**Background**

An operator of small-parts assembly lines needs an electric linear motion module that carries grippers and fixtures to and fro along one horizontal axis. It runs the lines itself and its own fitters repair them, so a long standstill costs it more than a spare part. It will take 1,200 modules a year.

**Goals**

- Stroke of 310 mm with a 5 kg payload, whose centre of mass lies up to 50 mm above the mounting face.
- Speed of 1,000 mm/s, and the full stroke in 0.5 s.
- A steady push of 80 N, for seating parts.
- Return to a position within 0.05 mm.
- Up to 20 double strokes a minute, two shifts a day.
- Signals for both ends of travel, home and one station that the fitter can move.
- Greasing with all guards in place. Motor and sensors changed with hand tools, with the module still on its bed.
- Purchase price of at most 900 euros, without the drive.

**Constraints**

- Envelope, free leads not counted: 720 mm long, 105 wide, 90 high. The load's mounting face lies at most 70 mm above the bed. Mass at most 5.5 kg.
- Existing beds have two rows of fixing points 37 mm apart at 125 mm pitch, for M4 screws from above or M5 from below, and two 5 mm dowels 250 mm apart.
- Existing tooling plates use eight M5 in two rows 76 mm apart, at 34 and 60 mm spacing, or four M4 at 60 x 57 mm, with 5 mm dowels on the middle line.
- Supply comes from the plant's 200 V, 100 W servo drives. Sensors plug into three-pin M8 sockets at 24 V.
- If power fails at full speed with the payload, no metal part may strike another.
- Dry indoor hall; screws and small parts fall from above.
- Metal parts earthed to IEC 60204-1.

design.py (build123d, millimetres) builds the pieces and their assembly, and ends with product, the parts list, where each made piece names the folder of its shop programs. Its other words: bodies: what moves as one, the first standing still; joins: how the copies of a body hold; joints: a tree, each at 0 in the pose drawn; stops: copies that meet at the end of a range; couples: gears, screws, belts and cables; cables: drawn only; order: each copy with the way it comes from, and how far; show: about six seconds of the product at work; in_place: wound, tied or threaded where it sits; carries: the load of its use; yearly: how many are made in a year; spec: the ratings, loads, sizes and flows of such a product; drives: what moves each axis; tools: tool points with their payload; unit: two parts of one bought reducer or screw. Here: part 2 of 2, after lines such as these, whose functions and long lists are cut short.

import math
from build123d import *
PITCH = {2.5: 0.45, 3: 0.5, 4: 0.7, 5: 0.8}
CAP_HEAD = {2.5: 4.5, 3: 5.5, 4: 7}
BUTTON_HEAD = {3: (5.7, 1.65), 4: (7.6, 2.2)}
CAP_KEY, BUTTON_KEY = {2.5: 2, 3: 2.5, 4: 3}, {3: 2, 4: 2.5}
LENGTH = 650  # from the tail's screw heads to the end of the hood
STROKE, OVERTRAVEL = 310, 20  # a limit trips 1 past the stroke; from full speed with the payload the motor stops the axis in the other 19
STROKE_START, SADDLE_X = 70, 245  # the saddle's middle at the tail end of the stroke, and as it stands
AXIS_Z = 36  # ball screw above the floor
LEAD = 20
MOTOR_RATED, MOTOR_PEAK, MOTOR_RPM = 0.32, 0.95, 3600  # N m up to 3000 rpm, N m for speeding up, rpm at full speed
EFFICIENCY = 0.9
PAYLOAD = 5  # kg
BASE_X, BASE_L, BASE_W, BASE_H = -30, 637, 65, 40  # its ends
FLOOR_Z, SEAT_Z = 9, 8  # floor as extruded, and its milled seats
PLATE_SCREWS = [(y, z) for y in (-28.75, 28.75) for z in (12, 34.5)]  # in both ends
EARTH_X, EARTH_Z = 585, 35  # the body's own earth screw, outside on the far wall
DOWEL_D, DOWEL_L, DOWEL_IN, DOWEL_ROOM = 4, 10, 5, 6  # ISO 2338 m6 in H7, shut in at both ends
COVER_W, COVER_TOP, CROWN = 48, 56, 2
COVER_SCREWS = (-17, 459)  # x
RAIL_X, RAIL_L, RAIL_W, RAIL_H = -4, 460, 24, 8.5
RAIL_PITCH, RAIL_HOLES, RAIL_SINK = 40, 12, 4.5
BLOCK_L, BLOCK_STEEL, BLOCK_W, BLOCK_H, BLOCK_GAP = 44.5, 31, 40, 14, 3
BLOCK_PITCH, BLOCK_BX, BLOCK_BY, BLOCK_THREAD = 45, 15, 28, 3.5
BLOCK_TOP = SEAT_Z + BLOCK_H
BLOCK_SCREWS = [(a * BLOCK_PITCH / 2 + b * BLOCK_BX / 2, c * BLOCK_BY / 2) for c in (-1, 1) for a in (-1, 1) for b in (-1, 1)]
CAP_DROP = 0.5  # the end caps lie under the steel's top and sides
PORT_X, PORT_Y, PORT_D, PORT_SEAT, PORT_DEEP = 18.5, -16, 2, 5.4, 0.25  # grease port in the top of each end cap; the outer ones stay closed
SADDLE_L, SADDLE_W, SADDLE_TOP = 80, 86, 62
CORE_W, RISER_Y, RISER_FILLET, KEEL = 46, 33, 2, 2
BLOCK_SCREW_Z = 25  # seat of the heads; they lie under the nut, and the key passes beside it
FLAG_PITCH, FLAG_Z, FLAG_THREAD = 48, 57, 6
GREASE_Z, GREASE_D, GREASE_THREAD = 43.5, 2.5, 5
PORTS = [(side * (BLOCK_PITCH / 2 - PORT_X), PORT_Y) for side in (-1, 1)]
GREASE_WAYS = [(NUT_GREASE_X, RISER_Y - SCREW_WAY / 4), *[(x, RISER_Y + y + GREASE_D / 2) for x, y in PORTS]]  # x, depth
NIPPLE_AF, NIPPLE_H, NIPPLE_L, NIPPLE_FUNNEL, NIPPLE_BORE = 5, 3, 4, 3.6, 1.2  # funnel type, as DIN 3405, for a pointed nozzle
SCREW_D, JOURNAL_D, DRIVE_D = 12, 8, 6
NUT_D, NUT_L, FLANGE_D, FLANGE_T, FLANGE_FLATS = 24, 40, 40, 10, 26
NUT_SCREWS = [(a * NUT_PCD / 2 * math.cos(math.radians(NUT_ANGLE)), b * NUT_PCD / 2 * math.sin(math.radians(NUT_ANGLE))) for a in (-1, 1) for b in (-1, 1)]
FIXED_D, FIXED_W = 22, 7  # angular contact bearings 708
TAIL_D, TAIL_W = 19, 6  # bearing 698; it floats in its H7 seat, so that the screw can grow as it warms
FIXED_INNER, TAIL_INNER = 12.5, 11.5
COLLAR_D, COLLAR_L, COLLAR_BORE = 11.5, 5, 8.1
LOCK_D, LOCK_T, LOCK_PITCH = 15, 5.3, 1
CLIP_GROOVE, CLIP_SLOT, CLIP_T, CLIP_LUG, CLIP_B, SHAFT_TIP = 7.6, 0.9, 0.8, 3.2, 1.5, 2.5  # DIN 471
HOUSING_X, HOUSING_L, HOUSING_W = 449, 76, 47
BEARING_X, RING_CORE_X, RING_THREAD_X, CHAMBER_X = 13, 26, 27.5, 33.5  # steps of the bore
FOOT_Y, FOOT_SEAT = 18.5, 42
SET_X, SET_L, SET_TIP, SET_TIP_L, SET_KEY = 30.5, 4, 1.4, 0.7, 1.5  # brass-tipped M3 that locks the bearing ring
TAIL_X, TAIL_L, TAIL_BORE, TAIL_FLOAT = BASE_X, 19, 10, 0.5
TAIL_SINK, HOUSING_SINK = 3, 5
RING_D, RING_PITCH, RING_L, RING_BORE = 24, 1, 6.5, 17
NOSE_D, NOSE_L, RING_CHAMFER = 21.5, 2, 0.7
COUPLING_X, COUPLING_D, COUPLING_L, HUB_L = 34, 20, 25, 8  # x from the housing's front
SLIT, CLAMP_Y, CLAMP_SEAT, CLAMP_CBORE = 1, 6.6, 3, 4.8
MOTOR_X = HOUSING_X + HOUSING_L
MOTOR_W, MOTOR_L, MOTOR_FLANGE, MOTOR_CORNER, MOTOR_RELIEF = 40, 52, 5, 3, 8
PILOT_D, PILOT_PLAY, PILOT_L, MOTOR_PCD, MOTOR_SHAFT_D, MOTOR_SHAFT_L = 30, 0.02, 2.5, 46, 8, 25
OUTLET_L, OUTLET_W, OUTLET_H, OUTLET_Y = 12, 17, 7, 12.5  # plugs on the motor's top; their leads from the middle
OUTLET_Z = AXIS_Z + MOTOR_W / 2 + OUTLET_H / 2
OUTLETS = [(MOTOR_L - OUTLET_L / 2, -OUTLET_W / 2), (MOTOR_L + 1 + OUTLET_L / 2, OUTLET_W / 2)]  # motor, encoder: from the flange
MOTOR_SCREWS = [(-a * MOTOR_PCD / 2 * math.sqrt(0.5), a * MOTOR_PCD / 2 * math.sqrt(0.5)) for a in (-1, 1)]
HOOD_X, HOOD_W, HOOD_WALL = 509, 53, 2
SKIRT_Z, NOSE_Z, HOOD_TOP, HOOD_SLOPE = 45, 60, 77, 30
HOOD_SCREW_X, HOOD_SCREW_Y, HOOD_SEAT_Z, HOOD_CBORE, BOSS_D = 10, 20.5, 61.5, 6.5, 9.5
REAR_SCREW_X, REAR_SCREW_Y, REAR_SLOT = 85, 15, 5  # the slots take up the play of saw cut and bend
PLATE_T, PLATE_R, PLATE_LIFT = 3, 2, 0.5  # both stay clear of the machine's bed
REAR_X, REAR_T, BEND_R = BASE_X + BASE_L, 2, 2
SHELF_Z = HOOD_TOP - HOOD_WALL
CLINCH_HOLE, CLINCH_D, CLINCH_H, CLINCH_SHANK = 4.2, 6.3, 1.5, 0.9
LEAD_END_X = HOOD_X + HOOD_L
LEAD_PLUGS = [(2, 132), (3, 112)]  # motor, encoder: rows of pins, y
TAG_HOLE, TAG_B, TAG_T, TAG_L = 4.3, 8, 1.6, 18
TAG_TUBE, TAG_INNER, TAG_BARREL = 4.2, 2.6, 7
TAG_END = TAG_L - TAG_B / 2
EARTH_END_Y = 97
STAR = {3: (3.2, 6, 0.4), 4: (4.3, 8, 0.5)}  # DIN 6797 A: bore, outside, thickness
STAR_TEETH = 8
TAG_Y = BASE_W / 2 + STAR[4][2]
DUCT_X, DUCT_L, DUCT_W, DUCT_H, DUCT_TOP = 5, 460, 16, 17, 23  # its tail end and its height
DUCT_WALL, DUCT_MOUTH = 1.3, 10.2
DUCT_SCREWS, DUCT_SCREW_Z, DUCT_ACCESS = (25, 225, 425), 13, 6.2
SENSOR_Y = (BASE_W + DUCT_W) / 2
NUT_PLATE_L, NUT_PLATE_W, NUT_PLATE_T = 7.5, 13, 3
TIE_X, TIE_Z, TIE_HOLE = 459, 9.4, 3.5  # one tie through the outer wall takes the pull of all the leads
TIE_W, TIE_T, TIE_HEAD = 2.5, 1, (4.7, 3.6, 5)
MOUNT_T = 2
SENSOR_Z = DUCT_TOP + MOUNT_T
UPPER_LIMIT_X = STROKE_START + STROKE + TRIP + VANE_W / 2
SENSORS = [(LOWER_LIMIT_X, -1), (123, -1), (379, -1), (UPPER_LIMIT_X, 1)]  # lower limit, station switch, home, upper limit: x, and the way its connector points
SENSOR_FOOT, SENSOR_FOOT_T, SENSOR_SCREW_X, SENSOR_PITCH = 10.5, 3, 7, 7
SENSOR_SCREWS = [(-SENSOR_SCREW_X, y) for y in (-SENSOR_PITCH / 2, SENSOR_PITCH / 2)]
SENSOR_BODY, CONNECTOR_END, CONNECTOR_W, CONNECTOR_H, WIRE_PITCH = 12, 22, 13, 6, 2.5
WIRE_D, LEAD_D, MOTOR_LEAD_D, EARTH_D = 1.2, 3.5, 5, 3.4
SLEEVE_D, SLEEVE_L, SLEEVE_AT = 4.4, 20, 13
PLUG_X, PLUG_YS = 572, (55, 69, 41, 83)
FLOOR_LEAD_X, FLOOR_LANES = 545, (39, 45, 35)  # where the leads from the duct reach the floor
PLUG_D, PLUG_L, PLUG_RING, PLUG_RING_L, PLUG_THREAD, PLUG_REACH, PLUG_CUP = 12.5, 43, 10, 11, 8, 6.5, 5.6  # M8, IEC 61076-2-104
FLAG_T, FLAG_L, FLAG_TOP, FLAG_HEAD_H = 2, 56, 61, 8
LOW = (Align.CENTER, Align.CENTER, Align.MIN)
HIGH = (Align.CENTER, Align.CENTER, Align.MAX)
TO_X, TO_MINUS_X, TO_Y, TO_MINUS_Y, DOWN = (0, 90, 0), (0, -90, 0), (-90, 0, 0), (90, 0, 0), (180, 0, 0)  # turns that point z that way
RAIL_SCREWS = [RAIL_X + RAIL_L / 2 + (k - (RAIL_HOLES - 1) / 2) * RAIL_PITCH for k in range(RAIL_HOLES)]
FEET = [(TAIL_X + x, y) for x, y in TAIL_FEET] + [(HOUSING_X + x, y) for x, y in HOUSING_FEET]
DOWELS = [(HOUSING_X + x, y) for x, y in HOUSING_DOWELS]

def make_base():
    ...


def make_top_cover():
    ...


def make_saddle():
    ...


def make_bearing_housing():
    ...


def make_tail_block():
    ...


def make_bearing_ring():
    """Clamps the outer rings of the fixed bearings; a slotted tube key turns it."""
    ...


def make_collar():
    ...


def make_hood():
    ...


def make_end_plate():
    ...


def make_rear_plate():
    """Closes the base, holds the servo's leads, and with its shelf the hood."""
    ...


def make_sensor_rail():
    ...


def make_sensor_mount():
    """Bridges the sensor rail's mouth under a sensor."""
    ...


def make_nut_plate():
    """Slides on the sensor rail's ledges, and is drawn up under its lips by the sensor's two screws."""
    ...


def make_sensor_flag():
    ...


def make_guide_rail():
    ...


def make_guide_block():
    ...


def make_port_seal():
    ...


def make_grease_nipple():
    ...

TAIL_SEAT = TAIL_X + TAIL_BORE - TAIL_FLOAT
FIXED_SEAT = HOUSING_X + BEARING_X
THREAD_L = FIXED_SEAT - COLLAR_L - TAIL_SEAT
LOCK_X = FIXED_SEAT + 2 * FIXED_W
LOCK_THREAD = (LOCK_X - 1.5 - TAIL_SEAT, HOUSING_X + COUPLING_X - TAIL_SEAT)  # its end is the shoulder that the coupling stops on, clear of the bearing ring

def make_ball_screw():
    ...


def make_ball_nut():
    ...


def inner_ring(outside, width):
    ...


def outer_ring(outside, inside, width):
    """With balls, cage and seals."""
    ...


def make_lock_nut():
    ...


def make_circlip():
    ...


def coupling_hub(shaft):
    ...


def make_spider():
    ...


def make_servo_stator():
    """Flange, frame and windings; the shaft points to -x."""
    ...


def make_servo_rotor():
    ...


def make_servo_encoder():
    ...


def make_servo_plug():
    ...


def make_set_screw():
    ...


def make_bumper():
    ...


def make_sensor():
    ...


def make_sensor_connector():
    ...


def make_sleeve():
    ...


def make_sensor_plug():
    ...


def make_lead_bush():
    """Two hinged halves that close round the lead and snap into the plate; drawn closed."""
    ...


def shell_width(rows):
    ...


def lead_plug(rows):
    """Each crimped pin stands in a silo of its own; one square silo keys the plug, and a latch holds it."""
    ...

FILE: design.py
def make_earth_tag():
    with BuildPart() as tag:
        with BuildSketch():
            Circle(TAG_B / 2)
            with Locations((TAG_B / 4, 0)):
                Rectangle(TAG_B / 2 + 0.2, TAG_B)
            Circle(TAG_HOLE / 2, mode=Mode.SUBTRACT)
        extrude(amount=TAG_T)
        with BuildSketch(Plane.YZ.offset(TAG_B / 2)):  # the flat palm opens into the tube
            with Locations((0, TAG_T / 2)):
                RectangleRounded(TAG_B, TAG_T, 0.2 * TAG_T)
        with BuildSketch(Plane.YZ.offset(TAG_END - TAG_BARREL)):
            with Locations((0, TAG_TUBE / 2)):
                RectangleRounded(TAG_TUBE, TAG_TUBE, TAG_TUBE / 2 - 0.02)
        loft()
        with BuildSketch(Plane.YZ.offset(TAG_END - TAG_BARREL)):
            with Locations((0, TAG_TUBE / 2)):
                Circle(TAG_TUBE / 2)
        extrude(amount=TAG_BARREL)
        with BuildSketch(Plane.YZ.offset(TAG_END)):
            with Locations((0, TAG_TUBE / 2)):
                Circle(TAG_INNER / 2)
        extrude(amount=-TAG_BARREL, mode=Mode.SUBTRACT)
        with Locations((TAG_END - TAG_BARREL + 1.3, 0, TAG_TUBE)):
            Cylinder(0.8, TAG_TUBE, mode=Mode.SUBTRACT)  # to see that the wire is home
    return tag.part


def toothed_washer(d):
    """Its teeth bite through the anodising, and lock the screw."""
    inside, outside, thickness = STAR[d]
    with BuildPart() as washer:
        with BuildSketch():
            Circle(outside / 2)
            with PolarLocations(outside / 2, STAR_TEETH):
                Rectangle(outside / 4, outside / 8, mode=Mode.SUBTRACT)
            Circle(inside / 2, mode=Mode.SUBTRACT)
        extrude(amount=thickness)
    return washer.part


def make_cable_tie():
    """Drawn round the four leads and the sensor rail's outer wall, with its head inside the duct."""
    (y, low), _, (inboard, middle), (lip, high) = TIED
    with BuildSketch() as bundle:
        Polygon((y, low), (lip, high), (inboard, middle), align=None)
        offset(amount=LEAD_D / 2)
        with Locations((y, low - LEAD_D / 2)):
            Rectangle(SENSOR_Y + DUCT_W / 2 - y, high - low + LEAD_D / 2, align=(Align.MIN, Align.MIN))
    with BuildPart() as tie:
        extrude(Plane.YZ * (offset(bundle.sketch, TIE_T, mode=Mode.PRIVATE) - bundle.sketch), amount=TIE_W / 2, both=True)
        with Locations((0, inboard - LEAD_D / 2, middle)):
            Box(*TIE_HEAD, align=(Align.CENTER, Align.MAX, Align.CENTER))
    return tie.part


def make_clinch_nut():
    with BuildPart() as nut:
        Cylinder(CLINCH_D / 2, CLINCH_H, align=LOW)
        Cylinder(CLINCH_HOLE / 2, CLINCH_SHANK, align=HIGH)
        Hole(3 / 2)
    return nut.part


def make_dowel():
    with BuildPart() as dowel:
        Cylinder(DOWEL_D / 2, DOWEL_L, align=LOW)
        chamfer(dowel.edges().filter_by(GeomType.CIRCLE), 0.4)
    return dowel.part


def cap_screw(d, length):
    with BuildPart() as screw:
        Cylinder(CAP_HEAD[d] / 2, d, align=LOW)
        Cylinder(d / 2, length, align=HIGH)
        ends = screw.edges().filter_by(GeomType.CIRCLE).sort_by(Axis.Z)
        chamfer([ends[0], ends[-1]], d / 10)
        with BuildSketch(Plane.XY.offset(d)):
            RegularPolygon(CAP_KEY[d] / 2, 6, major_radius=False)
        extrude(amount=-0.55 * d, mode=Mode.SUBTRACT)
    return screw.part


def button_screw(d, length):
    across, high = BUTTON_HEAD[d]
    rim, flat = (across / 2, 0.15 * high), (0.4 * d, high)
    with BuildPart() as screw:
        with BuildSketch(Plane.XZ):
            with BuildLine():
                Polyline(flat, (0, high), (0, -length), (0.4 * d, -length), (d / 2, 0.1 * d - length), (d / 2, 0), (across / 2, 0), rim)
                RadiusArc(rim, flat, -across / 2)
            make_face()
        revolve(axis=Axis.Z)
        with BuildSketch(Plane.XY.offset(high)):
            RegularPolygon(BUTTON_KEY[d] / 2, 6, major_radius=False)
        extrude(amount=-0.65 * high, mode=Mode.SUBTRACT)
    return screw.part


def on_axis(x, way=TO_X):
    return Location((x, 0, AXIS_Z), way)


def on_rail(x, way):
    return Location((x, SENSOR_Y, SENSOR_Z), (0, 0, 0 if way > 0 else 180))


def lead_end(rows, y):
    return LEAD_END_X, y, shell_width(rows) / 2


HUB_X = (HOUSING_X + COUPLING_X, HOUSING_X + COUPLING_X + COUPLING_L)
NUT_X = SADDLE_X - SADDLE_L / 2
REAR_FACE = REAR_X + REAR_T
# Toothed washers of the earth path: under the M3 heads of end plate, rear plate and sensor rail, and at the M4 earth screw and cover screws
M3_BONDS = [*[((x, y, z), way) for x, way in ((BASE_X - PLATE_T, TO_MINUS_X), (REAR_FACE, TO_X)) for y, z in PLATE_SCREWS], ((DUCT_X + DUCT_SCREWS[1], BASE_W / 2 + DUCT_WALL, DUCT_SCREW_Z), TO_Y)]
M4_BONDS = [((EARTH_X, BASE_W / 2, EARTH_Z), TO_Y), *[((x, 0, COVER_TOP), (0, 0, 0)) for x in COVER_SCREWS]]
DUCT_FLOOR = DUCT_TOP - DUCT_H + DUCT_WALL + LEAD_D / 2  # middle of a lead that lies in the duct
DUCT_LANES = (SENSOR_Y + 4.7, SENSOR_Y + 1, SENSOR_Y - 2.7)
LEAD_STARTS = [*[(x - CONNECTOR_END - spare, lane, DUCT_FLOOR) for (x, _), lane, spare in zip(SENSORS, DUCT_LANES, (0, 0, 35))], (UPPER_LIMIT_X + CONNECTOR_END + 30, SENSOR_Y + 5.5, DUCT_TOP + 2.2)]
FREE_WAY = Vector(1, 0.19, -0.04).normalized()  # the upper limit's lead leaves the rail this way
ON_LIP = Vector(LEAD_STARTS[-1]) + FREE_WAY * (TIE_X - LEAD_STARTS[-1][0]) / FREE_WAY.X
AT_WALL, ON_TIE = SENSOR_Y + DUCT_W / 2 - DUCT_WALL - LEAD_D / 2, TIE_Z + TIE_T / 2 + LEAD_D / 2
TIED = [(AT_WALL, ON_TIE), (AT_WALL, ON_TIE + LEAD_D), (AT_WALL - LEAD_D * math.cos(math.radians(30)), ON_TIE + LEAD_D / 2), (ON_LIP.Y, ON_LIP.Z)]  # the leads in the tie: y, z

if __name__ == "__main__":
    m3x6, m3x8, m4x10 = cap_screw(3, 6), cap_screw(3, 8), cap_screw(4, 10)
    m4x12, m4x16, m4x40, clamp_screw = cap_screw(4, 12), cap_screw(4, 16), cap_screw(4, 40), cap_screw(2.5, 8)
    button_m3x6, button_m3x8, button_m3x10, button_m4x10 = button_screw(3, 6), button_screw(3, 8), button_screw(3, 10), button_screw(4, 10)
    block, dowel, bumper, seal, nipple = make_guide_block(), make_dowel(), make_bumper(), make_port_seal(), make_grease_nipple()
    fixed_inner, fixed_outer = inner_ring(FIXED_INNER, FIXED_W), outer_ring(FIXED_D, FIXED_INNER, FIXED_W)
    sensor, connector, mount, nut_plate, plug = make_sensor(), make_sensor_connector(), make_sensor_mount(), make_nut_plate(), make_sensor_plug()
    servo_plug, bush, tag, clinch_nut = make_servo_plug(), make_lead_bush(), make_earth_tag(), make_clinch_nut()
    plate_washer, earth_washer = toothed_washer(3), toothed_washer(4)
    assembly = Compound(children=[
        Location() * make_base(),  # Base-1
        Location() * make_top_cover(),  # Top cover-1
        *[Location((x, 0, COVER_TOP + STAR[4][2])) * button_m4x10 for x in COVER_SCREWS],  # Cover screw
        *[Location((x, y, SEAT_Z - DOWEL_IN)) * dowel for x, y in DOWELS],  # Dowel
        Location((RAIL_X, 0, SEAT_Z)) * make_guide_rail(),  # Guide rail-1
        *[Location((x, 0, SEAT_Z + RAIL_H - RAIL_SINK)) * m4x10 for x in RAIL_SCREWS],  # Rail screw
        *[Location((SADDLE_X + x, 0, SEAT_Z)) * block for x in (-BLOCK_PITCH / 2, BLOCK_PITCH / 2)],  # Guide block
        Location((SADDLE_X, 0, 0)) * make_saddle(),  # Saddle-1
        *[Location((SADDLE_X + x, y, BLOCK_SCREW_Z)) * m3x6 for x, y in BLOCK_SCREWS],  # Block screw
        *[Location((SADDLE_X + x, y, BLOCK_TOP - (CAP_DROP + PORT_DEEP) / 2)) * seal for x, y in PORTS],  # Port seal
        *[Location((SADDLE_X + x, -RISER_Y, GREASE_Z), TO_MINUS_Y) * nipple for x, _ in GREASE_WAYS],  # Grease nipple
        on_axis(TAIL_SEAT) * make_ball_screw(),  # Ball screw-1
        on_axis(NUT_X) * make_ball_nut(),  # Ball nut-1
        *[Location((NUT_X - FLANGE_T, y, AXIS_Z + z), TO_MINUS_X) * m4x16 for y, z in NUT_SCREWS],  # Nut screw
        Location((HOUSING_X, 0, 0)) * make_bearing_housing(),  # Bearing housing-1
        Location((TAIL_X, 0, 0)) * make_tail_block(),  # Tail block-1
        *[Location((x, y, FOOT_SEAT)) * m4x40 for x, y in FEET],  # Foot screw
        *[on_axis(x, way) * bumper for x, way in ((TAIL_X + TAIL_L - TAIL_SINK, TO_X), (HOUSING_X + HOUSING_SINK, TO_MINUS_X))],  # Bumper
        on_axis(FIXED_SEAT - COLLAR_L) * make_collar(),  # Collar-1
        *[on_axis(FIXED_SEAT + k * FIXED_W) * fixed_inner for k in range(2)],  # Fixed bearing inner
        *[on_axis(FIXED_SEAT + k * FIXED_W) * fixed_outer for k in range(2)],  # Fixed bearing outer
        on_axis(LOCK_X) * make_lock_nut(),  # Lock nut-1
        on_axis(FIXED_SEAT + 2 * FIXED_W) * make_bearing_ring(),  # Bearing ring-1
        Location((HOUSING_X + SET_X, 0, AXIS_Z + RING_D / 2)) * make_set_screw(),  # Set screw-1
        on_axis(TAIL_SEAT - TAIL_W) * inner_ring(TAIL_INNER, TAIL_W),  # Tail bearing inner-1
        on_axis(TAIL_SEAT - TAIL_W) * outer_ring(TAIL_D, TAIL_INNER, TAIL_W),  # Tail bearing outer-1
        on_axis(TAIL_SEAT - TAIL_W - CLIP_T) * make_circlip(),  # Circlip-1
        on_axis(HUB_X[0]) * coupling_hub(DRIVE_D),  # Screw hub-1
        on_axis(HUB_X[0] + HUB_L) * make_spider(),  # Spider-1
        on_axis(HUB_X[1]) * Rot(*DOWN) * coupling_hub(MOTOR_SHAFT_D),  # Motor hub-1
        Location((HUB_X[0] + HUB_L / 2, CLAMP_Y, AXIS_Z + CLAMP_SEAT)) * clamp_screw,  # Clamp screw-1
        Location((HUB_X[1] - HUB_L / 2, -CLAMP_Y, AXIS_Z + CLAMP_SEAT)) * clamp_screw,  # Clamp screw-2
        Location((MOTOR_X, 0, AXIS_Z)) * make_servo_stator(),  # Servo stator-1
        Location((MOTOR_X, 0, AXIS_Z)) * make_servo_rotor(),  # Servo rotor-1
        Location((MOTOR_X + MOTOR_L, 0, AXIS_Z)) * make_servo_encoder(),  # Servo encoder-1
        *[Location((MOTOR_X + x, y, AXIS_Z + MOTOR_W / 2)) * servo_plug for x, y in OUTLETS],  # Servo plug
        *[Location((MOTOR_X + MOTOR_FLANGE, y, AXIS_Z + z), TO_X) * m4x12 for y, z in MOTOR_SCREWS],  # Motor screw
        Location(Plane.YZ.offset(BASE_X - PLATE_T)) * make_end_plate(),  # End plate-1
        Location((REAR_X, 0, 0)) * make_rear_plate(),  # Rear plate-1
        *[Location((x, y, z), way) * button_m3x10 for x, way in ((BASE_X - PLATE_T - STAR[3][2], TO_MINUS_X), (REAR_FACE + STAR[3][2], TO_X)) for y, z in PLATE_SCREWS],  # Plate screw
        *[Location(at, way) * plate_washer for at, way in M3_BONDS],  # Plate washer
        *[Location((HOOD_X + REAR_SCREW_X, y, SHELF_Z - REAR_T), DOWN) * clinch_nut for y in (-REAR_SCREW_Y, REAR_SCREW_Y)],  # Clinch nut
        *[Location((REAR_FACE, y, OUTLET_Z), TO_X) * Rot(0, 0, 90) * bush for y in (-OUTLET_Y, OUTLET_Y)],  # Lead bush
        Location(lead_end(*LEAD_PLUGS[0]), TO_MINUS_X) * Rot(0, 0, 180) * lead_plug(LEAD_PLUGS[0][0]),  # Power plug-1
        Location(lead_end(*LEAD_PLUGS[1]), TO_MINUS_X) * Rot(0, 0, 180) * lead_plug(LEAD_PLUGS[1][0]),  # Encoder plug-1
        *[Location(at, way) * earth_washer for at, way in M4_BONDS],  # Earth washer
        Location((EARTH_X, TAG_Y, EARTH_Z), TO_Y) * tag,  # Earth tag-1
        Location((LEAD_END_X - TAG_END, EARTH_END_Y, 0)) * tag,  # Earth tag-2
        Location((EARTH_X, TAG_Y + TAG_T, EARTH_Z), TO_Y) * button_screw(4, 8),  # Earth screw-1
        Location((HOOD_X, 0, 0)) * make_hood(),  # Hood-1
        *[Location((HOOD_X + HOOD_SCREW_X, y, HOOD_SEAT_Z)) * m3x8 for y in (-HOOD_SCREW_Y, HOOD_SCREW_Y)],  # Hood screw
        *[Location((HOOD_X + REAR_SCREW_X, y, HOOD_TOP)) * button_m3x8 for y in (-REAR_SCREW_Y, REAR_SCREW_Y)],  # Rear hood screw
        Location((DUCT_X, SENSOR_Y, DUCT_TOP)) * make_sensor_rail(),  # Sensor rail-1
        *[Location((DUCT_X + x, BASE_W / 2 + DUCT_WALL + washer, DUCT_SCREW_Z), TO_Y) * button_m3x6 for x, washer in zip(DUCT_SCREWS, (0, STAR[3][2], 0))],  # Sensor rail screw
        *[on_rail(x, way) * sensor for x, way in SENSORS],  # Sensor
        *[on_rail(x, way) * connector for x, way in SENSORS],  # Sensor connector
        *[on_rail(x, way) * Pos(0, 0, -MOUNT_T) * mount for x, way in SENSORS],  # Sensor mount
        *[on_rail(x, way) * Pos(-SENSOR_SCREW_X, 0, -MOUNT_T - DUCT_WALL - NUT_PLATE_T) * nut_plate for x, way in SENSORS],  # Nut plate
        *[on_rail(x, way) * Pos(*hole, SENSOR_FOOT_T) * button_m3x10 for x, way in SENSORS for hole in SENSOR_SCREWS],  # Sensor screw
        Location((SADDLE_X, SADDLE_W / 2, 0)) * make_sensor_flag(),  # Sensor flag-1
        *[Location((SADDLE_X + x, SADDLE_W / 2 + FLAG_T, FLAG_Z), TO_Y) * button_m3x6 for x in (-FLAG_PITCH / 2, FLAG_PITCH / 2)],  # Flag screw
        Location(Plane(Vector(LEAD_STARTS[-1]) + FREE_WAY * SLEEVE_AT, z_dir=FREE_WAY)) * make_sleeve(),  # Marker sleeve-1
        Location((TIE_X, 0, 0)) * make_cable_tie(),  # Cable tie-1
        *[Location((PLUG_X, y, PLUG_D / 2), TO_X) * plug for y in PLUG_YS],  # Sensor plug
    ])


def copies(name, *numbers):
    return [f"{name}-{k}" for k in numbers]


def all_of(name, count):
    return copies(name, *range(1, count + 1))


def thread(d, pitch, start, end, male=False):
    return {"male": male, "d": d, "pitch": pitch, "from": list(start), "to": list(end)}


def bought(name, material, finish, grams, **more):
    return {"bought": name, "material": material, "finish": finish, "grams": grams, **more}


def made(folder, material, finish, **more):
    return {"folder": folder, "material": material, "finish": finish, **more}


def put(names, way, travel):
    return {"put": [names] if isinstance(names, str) else names, "from": way, "travel": travel}


def cable(d, finish, *points):
    return {"d": d, "finish": finish, "through": [["frame", list(at), list(way)] for at, way in points]}


def sensor_wires(number):
    """24 V, signal and 0 V, from a sensor's connector into its lead; where the connector points to the tail they turn back down into the duct."""
    (x, way), start, wires = SENSORS[number], Vector(LEAD_STARTS[number]), []
    for k in (-1, 0, 1):
        out, into = Vector(x + way * CONNECTOR_END, SENSOR_Y + k * WIRE_PITCH, SENSOR_Z + CONNECTOR_H / 2), start + Vector(0, k * WIRE_D, 0)
        radius = (out.Z - into.Z) / 2
        turn = [(Vector(into.X - 4, out.Y, out.Z), WEST), (Vector(into.X - 4 - radius, (out.Y + into.Y) / 2, out.Z - radius), BELOW), (into - Vector(4, 0, 0), EAST)]
        wires.append(cable(WIRE_D, "#d8d0b4 plastic", (out, [way, 0, 0]), *(turn if way < 0 else []), (into, EAST if way < 0 else FREE_WAY)))
    return wires


def duct_lead(number):
    """Along the duct's floor, up into the tie, and out to its plug."""
    start, (y, z), plug_y = LEAD_STARTS[number], TIED[number], PLUG_YS[number]
    rising = [((TIE_X - 25, start[1], z), EAST)] * (number > 0)  # the inner ones climb before they close in
    floor = (FLOOR_LEAD_X, FLOOR_LANES[number], LEAD_D / 2)
    way = [((TIE_X - 50, *start[1:]), EAST), *rising, ((TIE_X - 3, y, z), EAST), ((DUCT_X + DUCT_L + 5, y, z), EAST), (floor, EAST)]
    return cable(LEAD_D, "black rubber", (start, EAST), *way, ((PLUG_X, plug_y, PLUG_D / 2), EAST))


def trailing(d, finish, start, end, *through):
    """Out past the module's end, and in a half turn down to what lies on the floor."""
    turn = (LEAD_END_X + (end[1] - start[1]) / 2, (start[1] + end[1]) / 2, (start[2] + end[2]) / 4)
    return cable(d, finish, (start, EAST), *[(at, EAST) for at in through], (turn, NORTH), (end, WEST))


def servo_lead(number, finish):
    """From its plug on the servo, straight through its bushing."""
    x, side = OUTLETS[number]
    y = math.copysign(OUTLET_Y, side)
    return trailing(MOTOR_LEAD_D, finish, (MOTOR_X + x + OUTLET_L / 2, y, OUTLET_Z), lead_end(*LEAD_PLUGS[number]), (LEAD_END_X + MOTOR_LEAD_D, y, OUTLET_Z))


EAST, WEST, NORTH, SOUTH, ABOVE, BELOW = [1, 0, 0], [-1, 0, 0], [0, 1, 0], [0, -1, 0], [0, 0, 1], [0, 0, -1]
GUIDE = "profile rail and carriages, wide miniature 12, 460 long, 4 kN, top grease ports"
BALL_SCREW = "ball screw and nut 12 x 20, thread 478 long, ends machined"
FIXED_BEARING = "angular contact ball bearing 708, 8 x 22 x 7, sealed, matched pair"
COUPLING = "jaw coupling 20 x 25, bores 6 and 8, clamping hubs, 3 N m"
SERVO = "AC servo motor 200 V 100 W, 0.32 N m, 40 mm flange, 17 bit encoder, with its two plug-on leads"
SENSOR = "slot photo sensor 24 V 35 mA, NPN, 5 mm slot, with connector"
HUB_THREADS = [thread(2.5, PITCH[2.5], (SLIT / 2, CLAMP_Y, HUB_L / 2), (7, CLAMP_Y, HUB_L / 2))]
TRAVEL = [STROKE_START - OVERTRAVEL - SADDLE_X, STROKE_START + STROKE + OVERTRAVEL - SADDLE_X]
THRUST_PER_TORQUE = 2 * math.pi * EFFICIENCY * 1000 / LEAD
WIRE_Y = TAG_Y + TAG_TUBE / 2  # the earth lead, where it leaves its tag

product = {
    "name": "Electric linear module, 310 mm stroke",
    "yearly": 1200,
    "pieces": {
        "Base": made("base", "aluminium 6063-T6", "anodised aluminium"),  # anodised as a bar, before machining, so that its seats and threads are bare
        "Top cover": made("top_cover", "aluminium 6063-T6", "anodised aluminium"),
        "Saddle": made("saddle", "aluminium 6063-T6", "anodised aluminium"),
        "Bearing housing": made("bearing_housing", "aluminium 6061-T6", "aluminium", threads=[thread(RING_D, RING_PITCH, (CHAMBER_X, 0, AXIS_Z), (RING_THREAD_X, 0, AXIS_Z))]),
        "Tail block": made("tail_block", "aluminium 6061-T6", "aluminium"),
        "Bearing ring": made("bearing_ring", "free-cutting steel 11SMnPb30", "blackened steel", threads=[thread(RING_D, RING_PITCH, (0, 0, NOSE_L), (0, 0, RING_L), male=True)]),
        "Collar": made("collar", "free-cutting steel 11SMnPb30", "blackened steel"),
        "Hood": made("hood", "ABS V0", "black plastic"),
        "End plate": made("end_plate", "aluminium 5052-H32", "black anodised aluminium"),
        "Rear plate": made("rear_plate", "aluminium 5052-H32", "black anodised aluminium"),
        "Sensor rail": made("sensor_rail", "aluminium 6063-T6", "anodised aluminium"),
        "Sensor mount": made("sensor_mount", "aluminium 5052-H32", "aluminium"),
        "Nut plate": made("nut_plate", "mild steel S235", "zinc steel"),
        "Sensor flag": made("sensor_flag", "mild steel S235", "zinc steel"),  # S355 in truth, which its bend radius suits
        "Guide rail": bought(GUIDE, "bearing steel", "ground steel", 685),
        "Guide block": bought(GUIDE, "bearing steel", "ground steel", 75, threads=[thread(3, PITCH[3], (x, y, BLOCK_H), (x, y, BLOCK_H - BLOCK_THREAD))
                                                                                   for x in (-BLOCK_BX / 2, BLOCK_BX / 2) for y in (-BLOCK_BY / 2, BLOCK_BY / 2)]),
        "Ball screw": bought(BALL_SCREW, "bearing steel", "bright steel", 395, threads=[thread(SCREW_D, LEAD, (0, 0, 0), (0, 0, THREAD_L), male=True),
                                                                                        thread(JOURNAL_D, LOCK_PITCH, (0, 0, LOCK_THREAD[0]), (0, 0, LOCK_THREAD[1]), male=True)]),
        "Ball nut": bought(BALL_SCREW, "bearing steel", "grey steel", 150, threads=[thread(SCREW_D, LEAD, (0, 0, -FLANGE_T), (0, 0, NUT_L))]),
        "Fixed bearing inner": bought(FIXED_BEARING, "bearing steel", "ground steel", 4),
        "Fixed bearing outer": bought(FIXED_BEARING, "bearing steel", "ground steel", 8),
        "Tail bearing inner": {"bought": "BEARING 698"},
        "Tail bearing outer": {"bought": "BEARING 698"},
        "Lock nut": bought("self-locking bearing nut M8x1", "steel", "zinc steel", 4, threads=[thread(JOURNAL_D, LOCK_PITCH, (0, 0, 0), (0, 0, LOCK_T))]),
        "Set screw": bought("set screw with brass tip M3 x 4, socket 1.5", "steel, 45H", "black steel", 0.14, threads=[thread(3, PITCH[3], (0, 0, SET_TIP_L), (0, 0, SET_L), male=True)]),
        "Circlip": bought("shaft circlip DIN 471 8 x 0.8, groove 7.6 x 0.9", "spring steel", "blackened spring steel", 0.2, flexible=True),
        "Screw hub": bought(COUPLING, "aluminium", "aluminium", 7, threads=HUB_THREADS),
        "Spider": bought(COUPLING, "polyurethane", "#d0401e plastic", 2),
        "Motor hub": bought(COUPLING, "aluminium", "aluminium", 7, threads=HUB_THREADS),
        "Servo stator": bought(SERVO, "aluminium, steel and copper", "black paint", 310),
        "Servo rotor": bought(SERVO, "steel", "bright steel", 95),
        "Servo encoder": bought(SERVO, "PBT", "dark grey plastic", 45),
        "Servo plug": bought(SERVO, "PBT", "black plastic", 3),  # each is keyed and held by two captive screws; drawn plain
        "Bumper": bought("urethane bumper ring 24 x 16 x 14, 90 Shore A", "polyurethane rubber", "black rubber", 4),
        "Grease nipple": bought("funnel grease nipple M3, 5 across flats", "brass", "nickel", 0.6, threads=[thread(3, PITCH[3], (0, 0, 0), (0, 0, -NIPPLE_L), male=True)]),  # its ball and spring are not drawn
        "Port seal": {"bought": "ORING 3x1"},
        "Sensor": bought(SENSOR, "PBT", "black plastic", 3),
        "Sensor connector": bought(SENSOR, "PA66", "#8c887c plastic", 1),
        "Marker sleeve": bought("cable marker sleeve 3.5 x 20", "PVC", "white plastic", 0.2),
        "Sensor plug": bought("circular cable plug M8 A, 3 pins, straight, 60 V, 3 A", "PA66", "black plastic", 6),  # body, ring and pins as one
        "Cable tie": bought("cable tie 2.5 x 100, nylon, 80 N", "PA66", "natural white nylon", 0.3, flexible=True),
        "Lead bush": bought("strain relief bushing, hole 10 x 9, round cord 5", "PA6", "black plastic", 0.95),
        "Power plug": bought("cable plug Mini-Universal MATE-N-LOK, 4 crimp pins for 3 phases and earth, 600 V, 9 A", "PA66", "natural white nylon", 2),
        "Encoder plug": bought("cable plug Mini-Universal MATE-N-LOK, 9 crimp pins, for the encoder's pairs and shield", "PA66", "natural white nylon", 4),
        "Plate washer": bought("toothed lock washer DIN 6797 A 3.2", "stainless steel", "stainless steel", 0.05),
        "Earth washer": bought("toothed lock washer DIN 6797 A 4.3", "stainless steel", "stainless steel", 0.1),
        "Earth tag": bought("bare ring terminal 2.5 mm2, M4", "copper, tinned", "tin", 1.2),
        "Clinch nut": {"bought": "CLINCH M3"},
        "Dowel": {"bought": "ISO2338 4x10"},
        "Rail screw": {"bought": "ISO4762 M4x10"},
        "Foot screw": {"bought": "ISO4762 M4x40"},
        "Block screw": {"bought": "ISO4762 M3x6"},
        "Nut screw": {"bought": "ISO4762 M4x16"},
        "Motor screw": {"bought": "ISO4762 M4x12"},
        "Clamp screw": {"bought": "ISO4762 M2.5x8"},
        "Hood screw": {"bought": "ISO4762 M3x8", "finish": "stainless steel"},
        "Rear hood screw": {"bought": "ISO7380 M3x8", "finish": "stainless steel"},
        "Cover screw": {"bought": "ISO7380 M4x10", "finish": "stainless steel"},
        "Plate screw": {"bought": "ISO7380 M3x10", "finish": "stainless steel"},
        "Sensor screw": {"bought": "ISO7380 M3x10", "finish": "stainless steel"},
        "Sensor rail screw": {"bought": "ISO7380 M3x6", "finish": "stainless steel"},
        "Flag screw": {"bought": "ISO7380 M3x6", "finish": "stainless steel"},
        "Earth screw": {"bought": "ISO7380 M4x8", "finish": "stainless steel"},
    },
    "bodies": {
        "frame": ["Base-1"],
        "carriage": ["Saddle-1", "Ball nut-1", "Sensor flag-1", *all_of("Guide block", 2), *all_of("Block screw", 8), *all_of("Nut screw", 4), *all_of("Flag screw", 2),
                     *all_of("Port seal", 2), *all_of("Grease nipple", 3)],
        "spindle": ["Ball screw-1", "Lock nut-1", "Circlip-1", "Tail bearing inner-1", "Screw hub-1", "Spider-1", "Motor hub-1", "Servo rotor-1", "Collar-1",
                    *all_of("Fixed bearing inner", 2), *all_of("Clamp screw", 2)],
    },
    # Every screw that bears on metal goes in with medium thread locker, but for those of the earth path; the joins leave that out
    "joins": [
        *[[nut, "Rear plate-1", "press"] for nut in all_of("Clinch nut", 2)],  # the sheet flows into their undercut; their knurl is not drawn
        *[[bush, "Rear plate-1", "snap"] for bush in all_of("Lead bush", 2)],
        ["Bumper-1", "Tail block-1", "press"],
        ["Bumper-2", "Bearing housing-1", "press"],
        ["Screw hub-1", "Ball screw-1", "clamp"],
        ["Motor hub-1", "Servo rotor-1", "clamp"],
        ["Cable tie-1", "Sensor rail-1", "tie"],
    ],
    "joints": [
        {"name": "travel", "type": "slide", "on": "frame", "moves": "carriage", "at": [SADDLE_X, 0, BLOCK_TOP], "axis": EAST, "range": TRAVEL},
        {"name": "screw", "type": "hinge", "on": "frame", "moves": "spindle", "at": [FIXED_SEAT + FIXED_W, 0, AXIS_Z], "axis": EAST},
    ],
    "stops": [{"joint": "travel", "at": TRAVEL[0], "between": ["Ball nut-1", "Bumper-1"]}, {"joint": "travel", "at": TRAVEL[1], "between": ["Saddle-1", "Bumper-2"]}],
    # The screw drives the nut; it is listed as following the travel, which is the axis that the controller moves
    "couples": [{"follows": "screw", "drive": "travel", "ratio": -360 / LEAD, "between": ["Ball screw-1", "Ball nut-1"], "unit": True}],
    "drives": [{"joint": "travel", "by": ["Servo stator-1", "Servo rotor-1"], "rated": round(MOTOR_RATED * THRUST_PER_TORQUE), "peak": round(MOTOR_PEAK * THRUST_PER_TORQUE),
                "speed": MOTOR_RPM * LEAD / 60, "brake": False}],
    "tools": [{"on": "Saddle-1", "at": [SADDLE_X, 0, SADDLE_TOP], "payload_kg": PAYLOAD}],
    "carries": [{"on": ["Saddle-1"], "newtons": 10 * PAYLOAD}],
    # Supply, all from the servo drive in its cabinet, which holds the breaker, the overload protection and the stop circuit that cuts the torque:
    #   200 V three-phase, 0.9 A rated and 2.7 A peak: power plug, motor lead 4 x 0.5 mm2, servo plug
    #   earth: the motor by the fourth core of its lead; the body by a 2.5 mm2 lead of its own, from the earth screw to the cabinet's earth bar; toothed washers bond cover, end plate, rear plate and sensor rail, and bare seats the housing, tail block and guide rail
    #   5 V, 0.15 A: encoder plug, shielded encoder lead, servo plug
    #   24 V, 0.14 A in all: one M8 plug and three-core lead for each sensor, to the drive's inputs; a limit opens when the flag enters, and the drive brakes at peak torque
    # The axis lies flat and has no brake.
    "cables": [
        servo_lead(0, "black rubber"), servo_lead(1, "grey rubber"),
        trailing(EARTH_D, "#7ab52c plastic", (EARTH_X + TAG_END, WIRE_Y, EARTH_Z), (LEAD_END_X, EARTH_END_Y, TAG_TUBE / 2), (LEAD_END_X, WIRE_Y, EARTH_Z)),
        *[wire for k in range(len(SENSORS)) for wire in sensor_wires(k)], *[duct_lead(k) for k in range(len(DUCT_LANES))],
        cable(LEAD_D, "black rubber", (LEAD_STARTS[-1], FREE_WAY), (Vector(LEAD_STARTS[-1]) + FREE_WAY * 95, FREE_WAY), ((PLUG_X, PLUG_YS[-1], PLUG_D / 2), EAST)),
    ],
    "order": [
        {"put": ["Base-1"]},
        put(all_of("Dowel", 2), ABOVE, 50),
        put("Guide rail-1", ABOVE, 50),
        put(all_of("Rail screw", RAIL_HOLES), ABOVE, 50),
        {"group": "housing", "steps": [
            {"put": ["Bearing housing-1"]},
            put(["Fixed bearing inner-1", "Fixed bearing outer-1"], EAST, 70),
            put(["Fixed bearing inner-2", "Fixed bearing outer-2"], EAST, 70),
            put("Bearing ring-1", EAST, 60),
            put("Set screw-1", ABOVE, 20),
            put("Bumper-2", WEST, 20),
        ]},
        put("@housing", ABOVE, 50),
        put(copies("Foot screw", 3, 4, 5, 6), ABOVE, 60),
        {"group": "carriage", "steps": [  # built in the open, with the blocks on their transport arbor
            {"put": ["Saddle-1"]},
            put(all_of("Grease nipple", 3), SOUTH, 20),
            put(all_of("Port seal", 2), BELOW, 10),
            put(all_of("Guide block", 2), BELOW, 20),
            put(all_of("Block screw", 8), ABOVE, 50),
        ]},
        put("@carriage", WEST, 330),
        {"group": "screw", "steps": [{"put": ["Ball screw-1", "Ball nut-1"]}, put("Collar-1", EAST, 50)]},
        put("@screw", WEST, 530),  # in at the open tail end, through the saddle and into the bearings
        put(all_of("Nut screw", 4), WEST, 20),  # tightened now, while the tail end is open
        put("Lock nut-1", EAST, 60),
        {"group": "tail", "steps": [{"put": ["Tail block-1"]}, put("Bumper-1", EAST, 20)]},
        put("@tail", WEST, 40),
        put(["Tail bearing inner-1", "Tail bearing outer-1"], WEST, 20),
        put("Circlip-1", WEST, 20),
        put(copies("Foot screw", 1, 2), ABOVE, 60),
        put(["Screw hub-1", "Spider-1", "Motor hub-1"], EAST, 50),
        put(["Servo stator-1", "Servo rotor-1", "Servo encoder-1"], EAST, 110),
        put(all_of("Motor screw", 2), EAST, 90),
        put(all_of("Clamp screw", 2), ABOVE, 40),
        put("Top cover-1", WEST, 545),  # it comes out the same way, once the end plate is off
        put(copies("Earth washer", 2, 3), ABOVE, 20),
        put(all_of("Cover screw", 2), ABOVE, 20),
        put("End plate-1", WEST, 20),
        put(copies("Plate washer", 1, 2, 3, 4), WEST, 20),
        put(copies("Plate screw", 1, 2, 3, 4), WEST, 20),
        put([*all_of("Servo plug", 2), "Power plug-1", "Encoder plug-1"], ABOVE, 20),  # the two ends of each ready-made lead
        {"group": "rear", "steps": [{"put": ["Rear plate-1"]}, put(all_of("Clinch nut", 2), BELOW, 10)]},
        put("@rear", EAST, 40),
        put(copies("Plate washer", 5, 6, 7, 8), EAST, 20),
        put(copies("Plate screw", 5, 6, 7, 8), EAST, 20),

        put(all_of("Lead bush", 2), EAST, 20),
        put("Hood-1", ABOVE, 40),
        put([*all_of("Hood screw", 2), *all_of("Rear hood screw", 2)], ABOVE, 30),
        put("Earth washer-1", NORTH, 20),
        put("Earth tag-1", NORTH, 20),
        put("Earth tag-2", ABOVE, 20),  # the far end of the same lead
        put("Earth screw-1", NORTH, 20),
        put("Sensor rail-1", NORTH, 30),
        put("Plate washer-9", NORTH, 30),
        put(all_of("Sensor rail screw", 3), NORTH, 30),
        put("Nut plate-3", EAST, 90),
        put("Nut plate-4", EAST, 90),
        put("Nut plate-2", WEST, 135),
        put("Nut plate-1", WEST, 60),
        put(all_of("Sensor mount", 4), ABOVE, 40),
        *[put([f"Sensor-{k}", f"Sensor connector-{k}"], ABOVE, 40) for k in (1, 2, 3, 4)],
        put(all_of("Sensor screw", 8), ABOVE, 40),
        put("Sensor flag-1", NORTH, 20),
        put(all_of("Flag screw", 2), NORTH, 20),
        put([*all_of("Sensor plug", 4), "Marker sleeve-1"], ABOVE, 15),  # they come on their leads
        {"put": ["Cable tie-1"], "in_place": "tied"},
    ],
    "show": [
        {"move": {"travel": 115}, "seconds": 1.0},
        {"move": {"travel": STROKE_START - SADDLE_X}, "seconds": 1.2},
        {"move": {"travel": -70}, "seconds": 0.6},
        {"move": {"travel": 30}, "seconds": 0.6},
        {"move": {"travel": STROKE_START + STROKE - SADDLE_X}, "seconds": 0.6},
        {"move": {"travel": STROKE_START - SADDLE_X}, "seconds": 1.2},
        {"move": {"travel": 0}, "seconds": 0.8},
    ],
    "spec": {
        "size": [LENGTH, None, None],
        "grams": 4400,
        "volts": 200,
        "watts": 100,
        "mates": [["Saddle-1", "M5"], ["Saddle-1", "M4"], ["Base-1", "M5"]],
        "loads": [{"joint": "travel", "newtons": round(MOTOR_PEAK * THRUST_PER_TORQUE)}],
    },
}
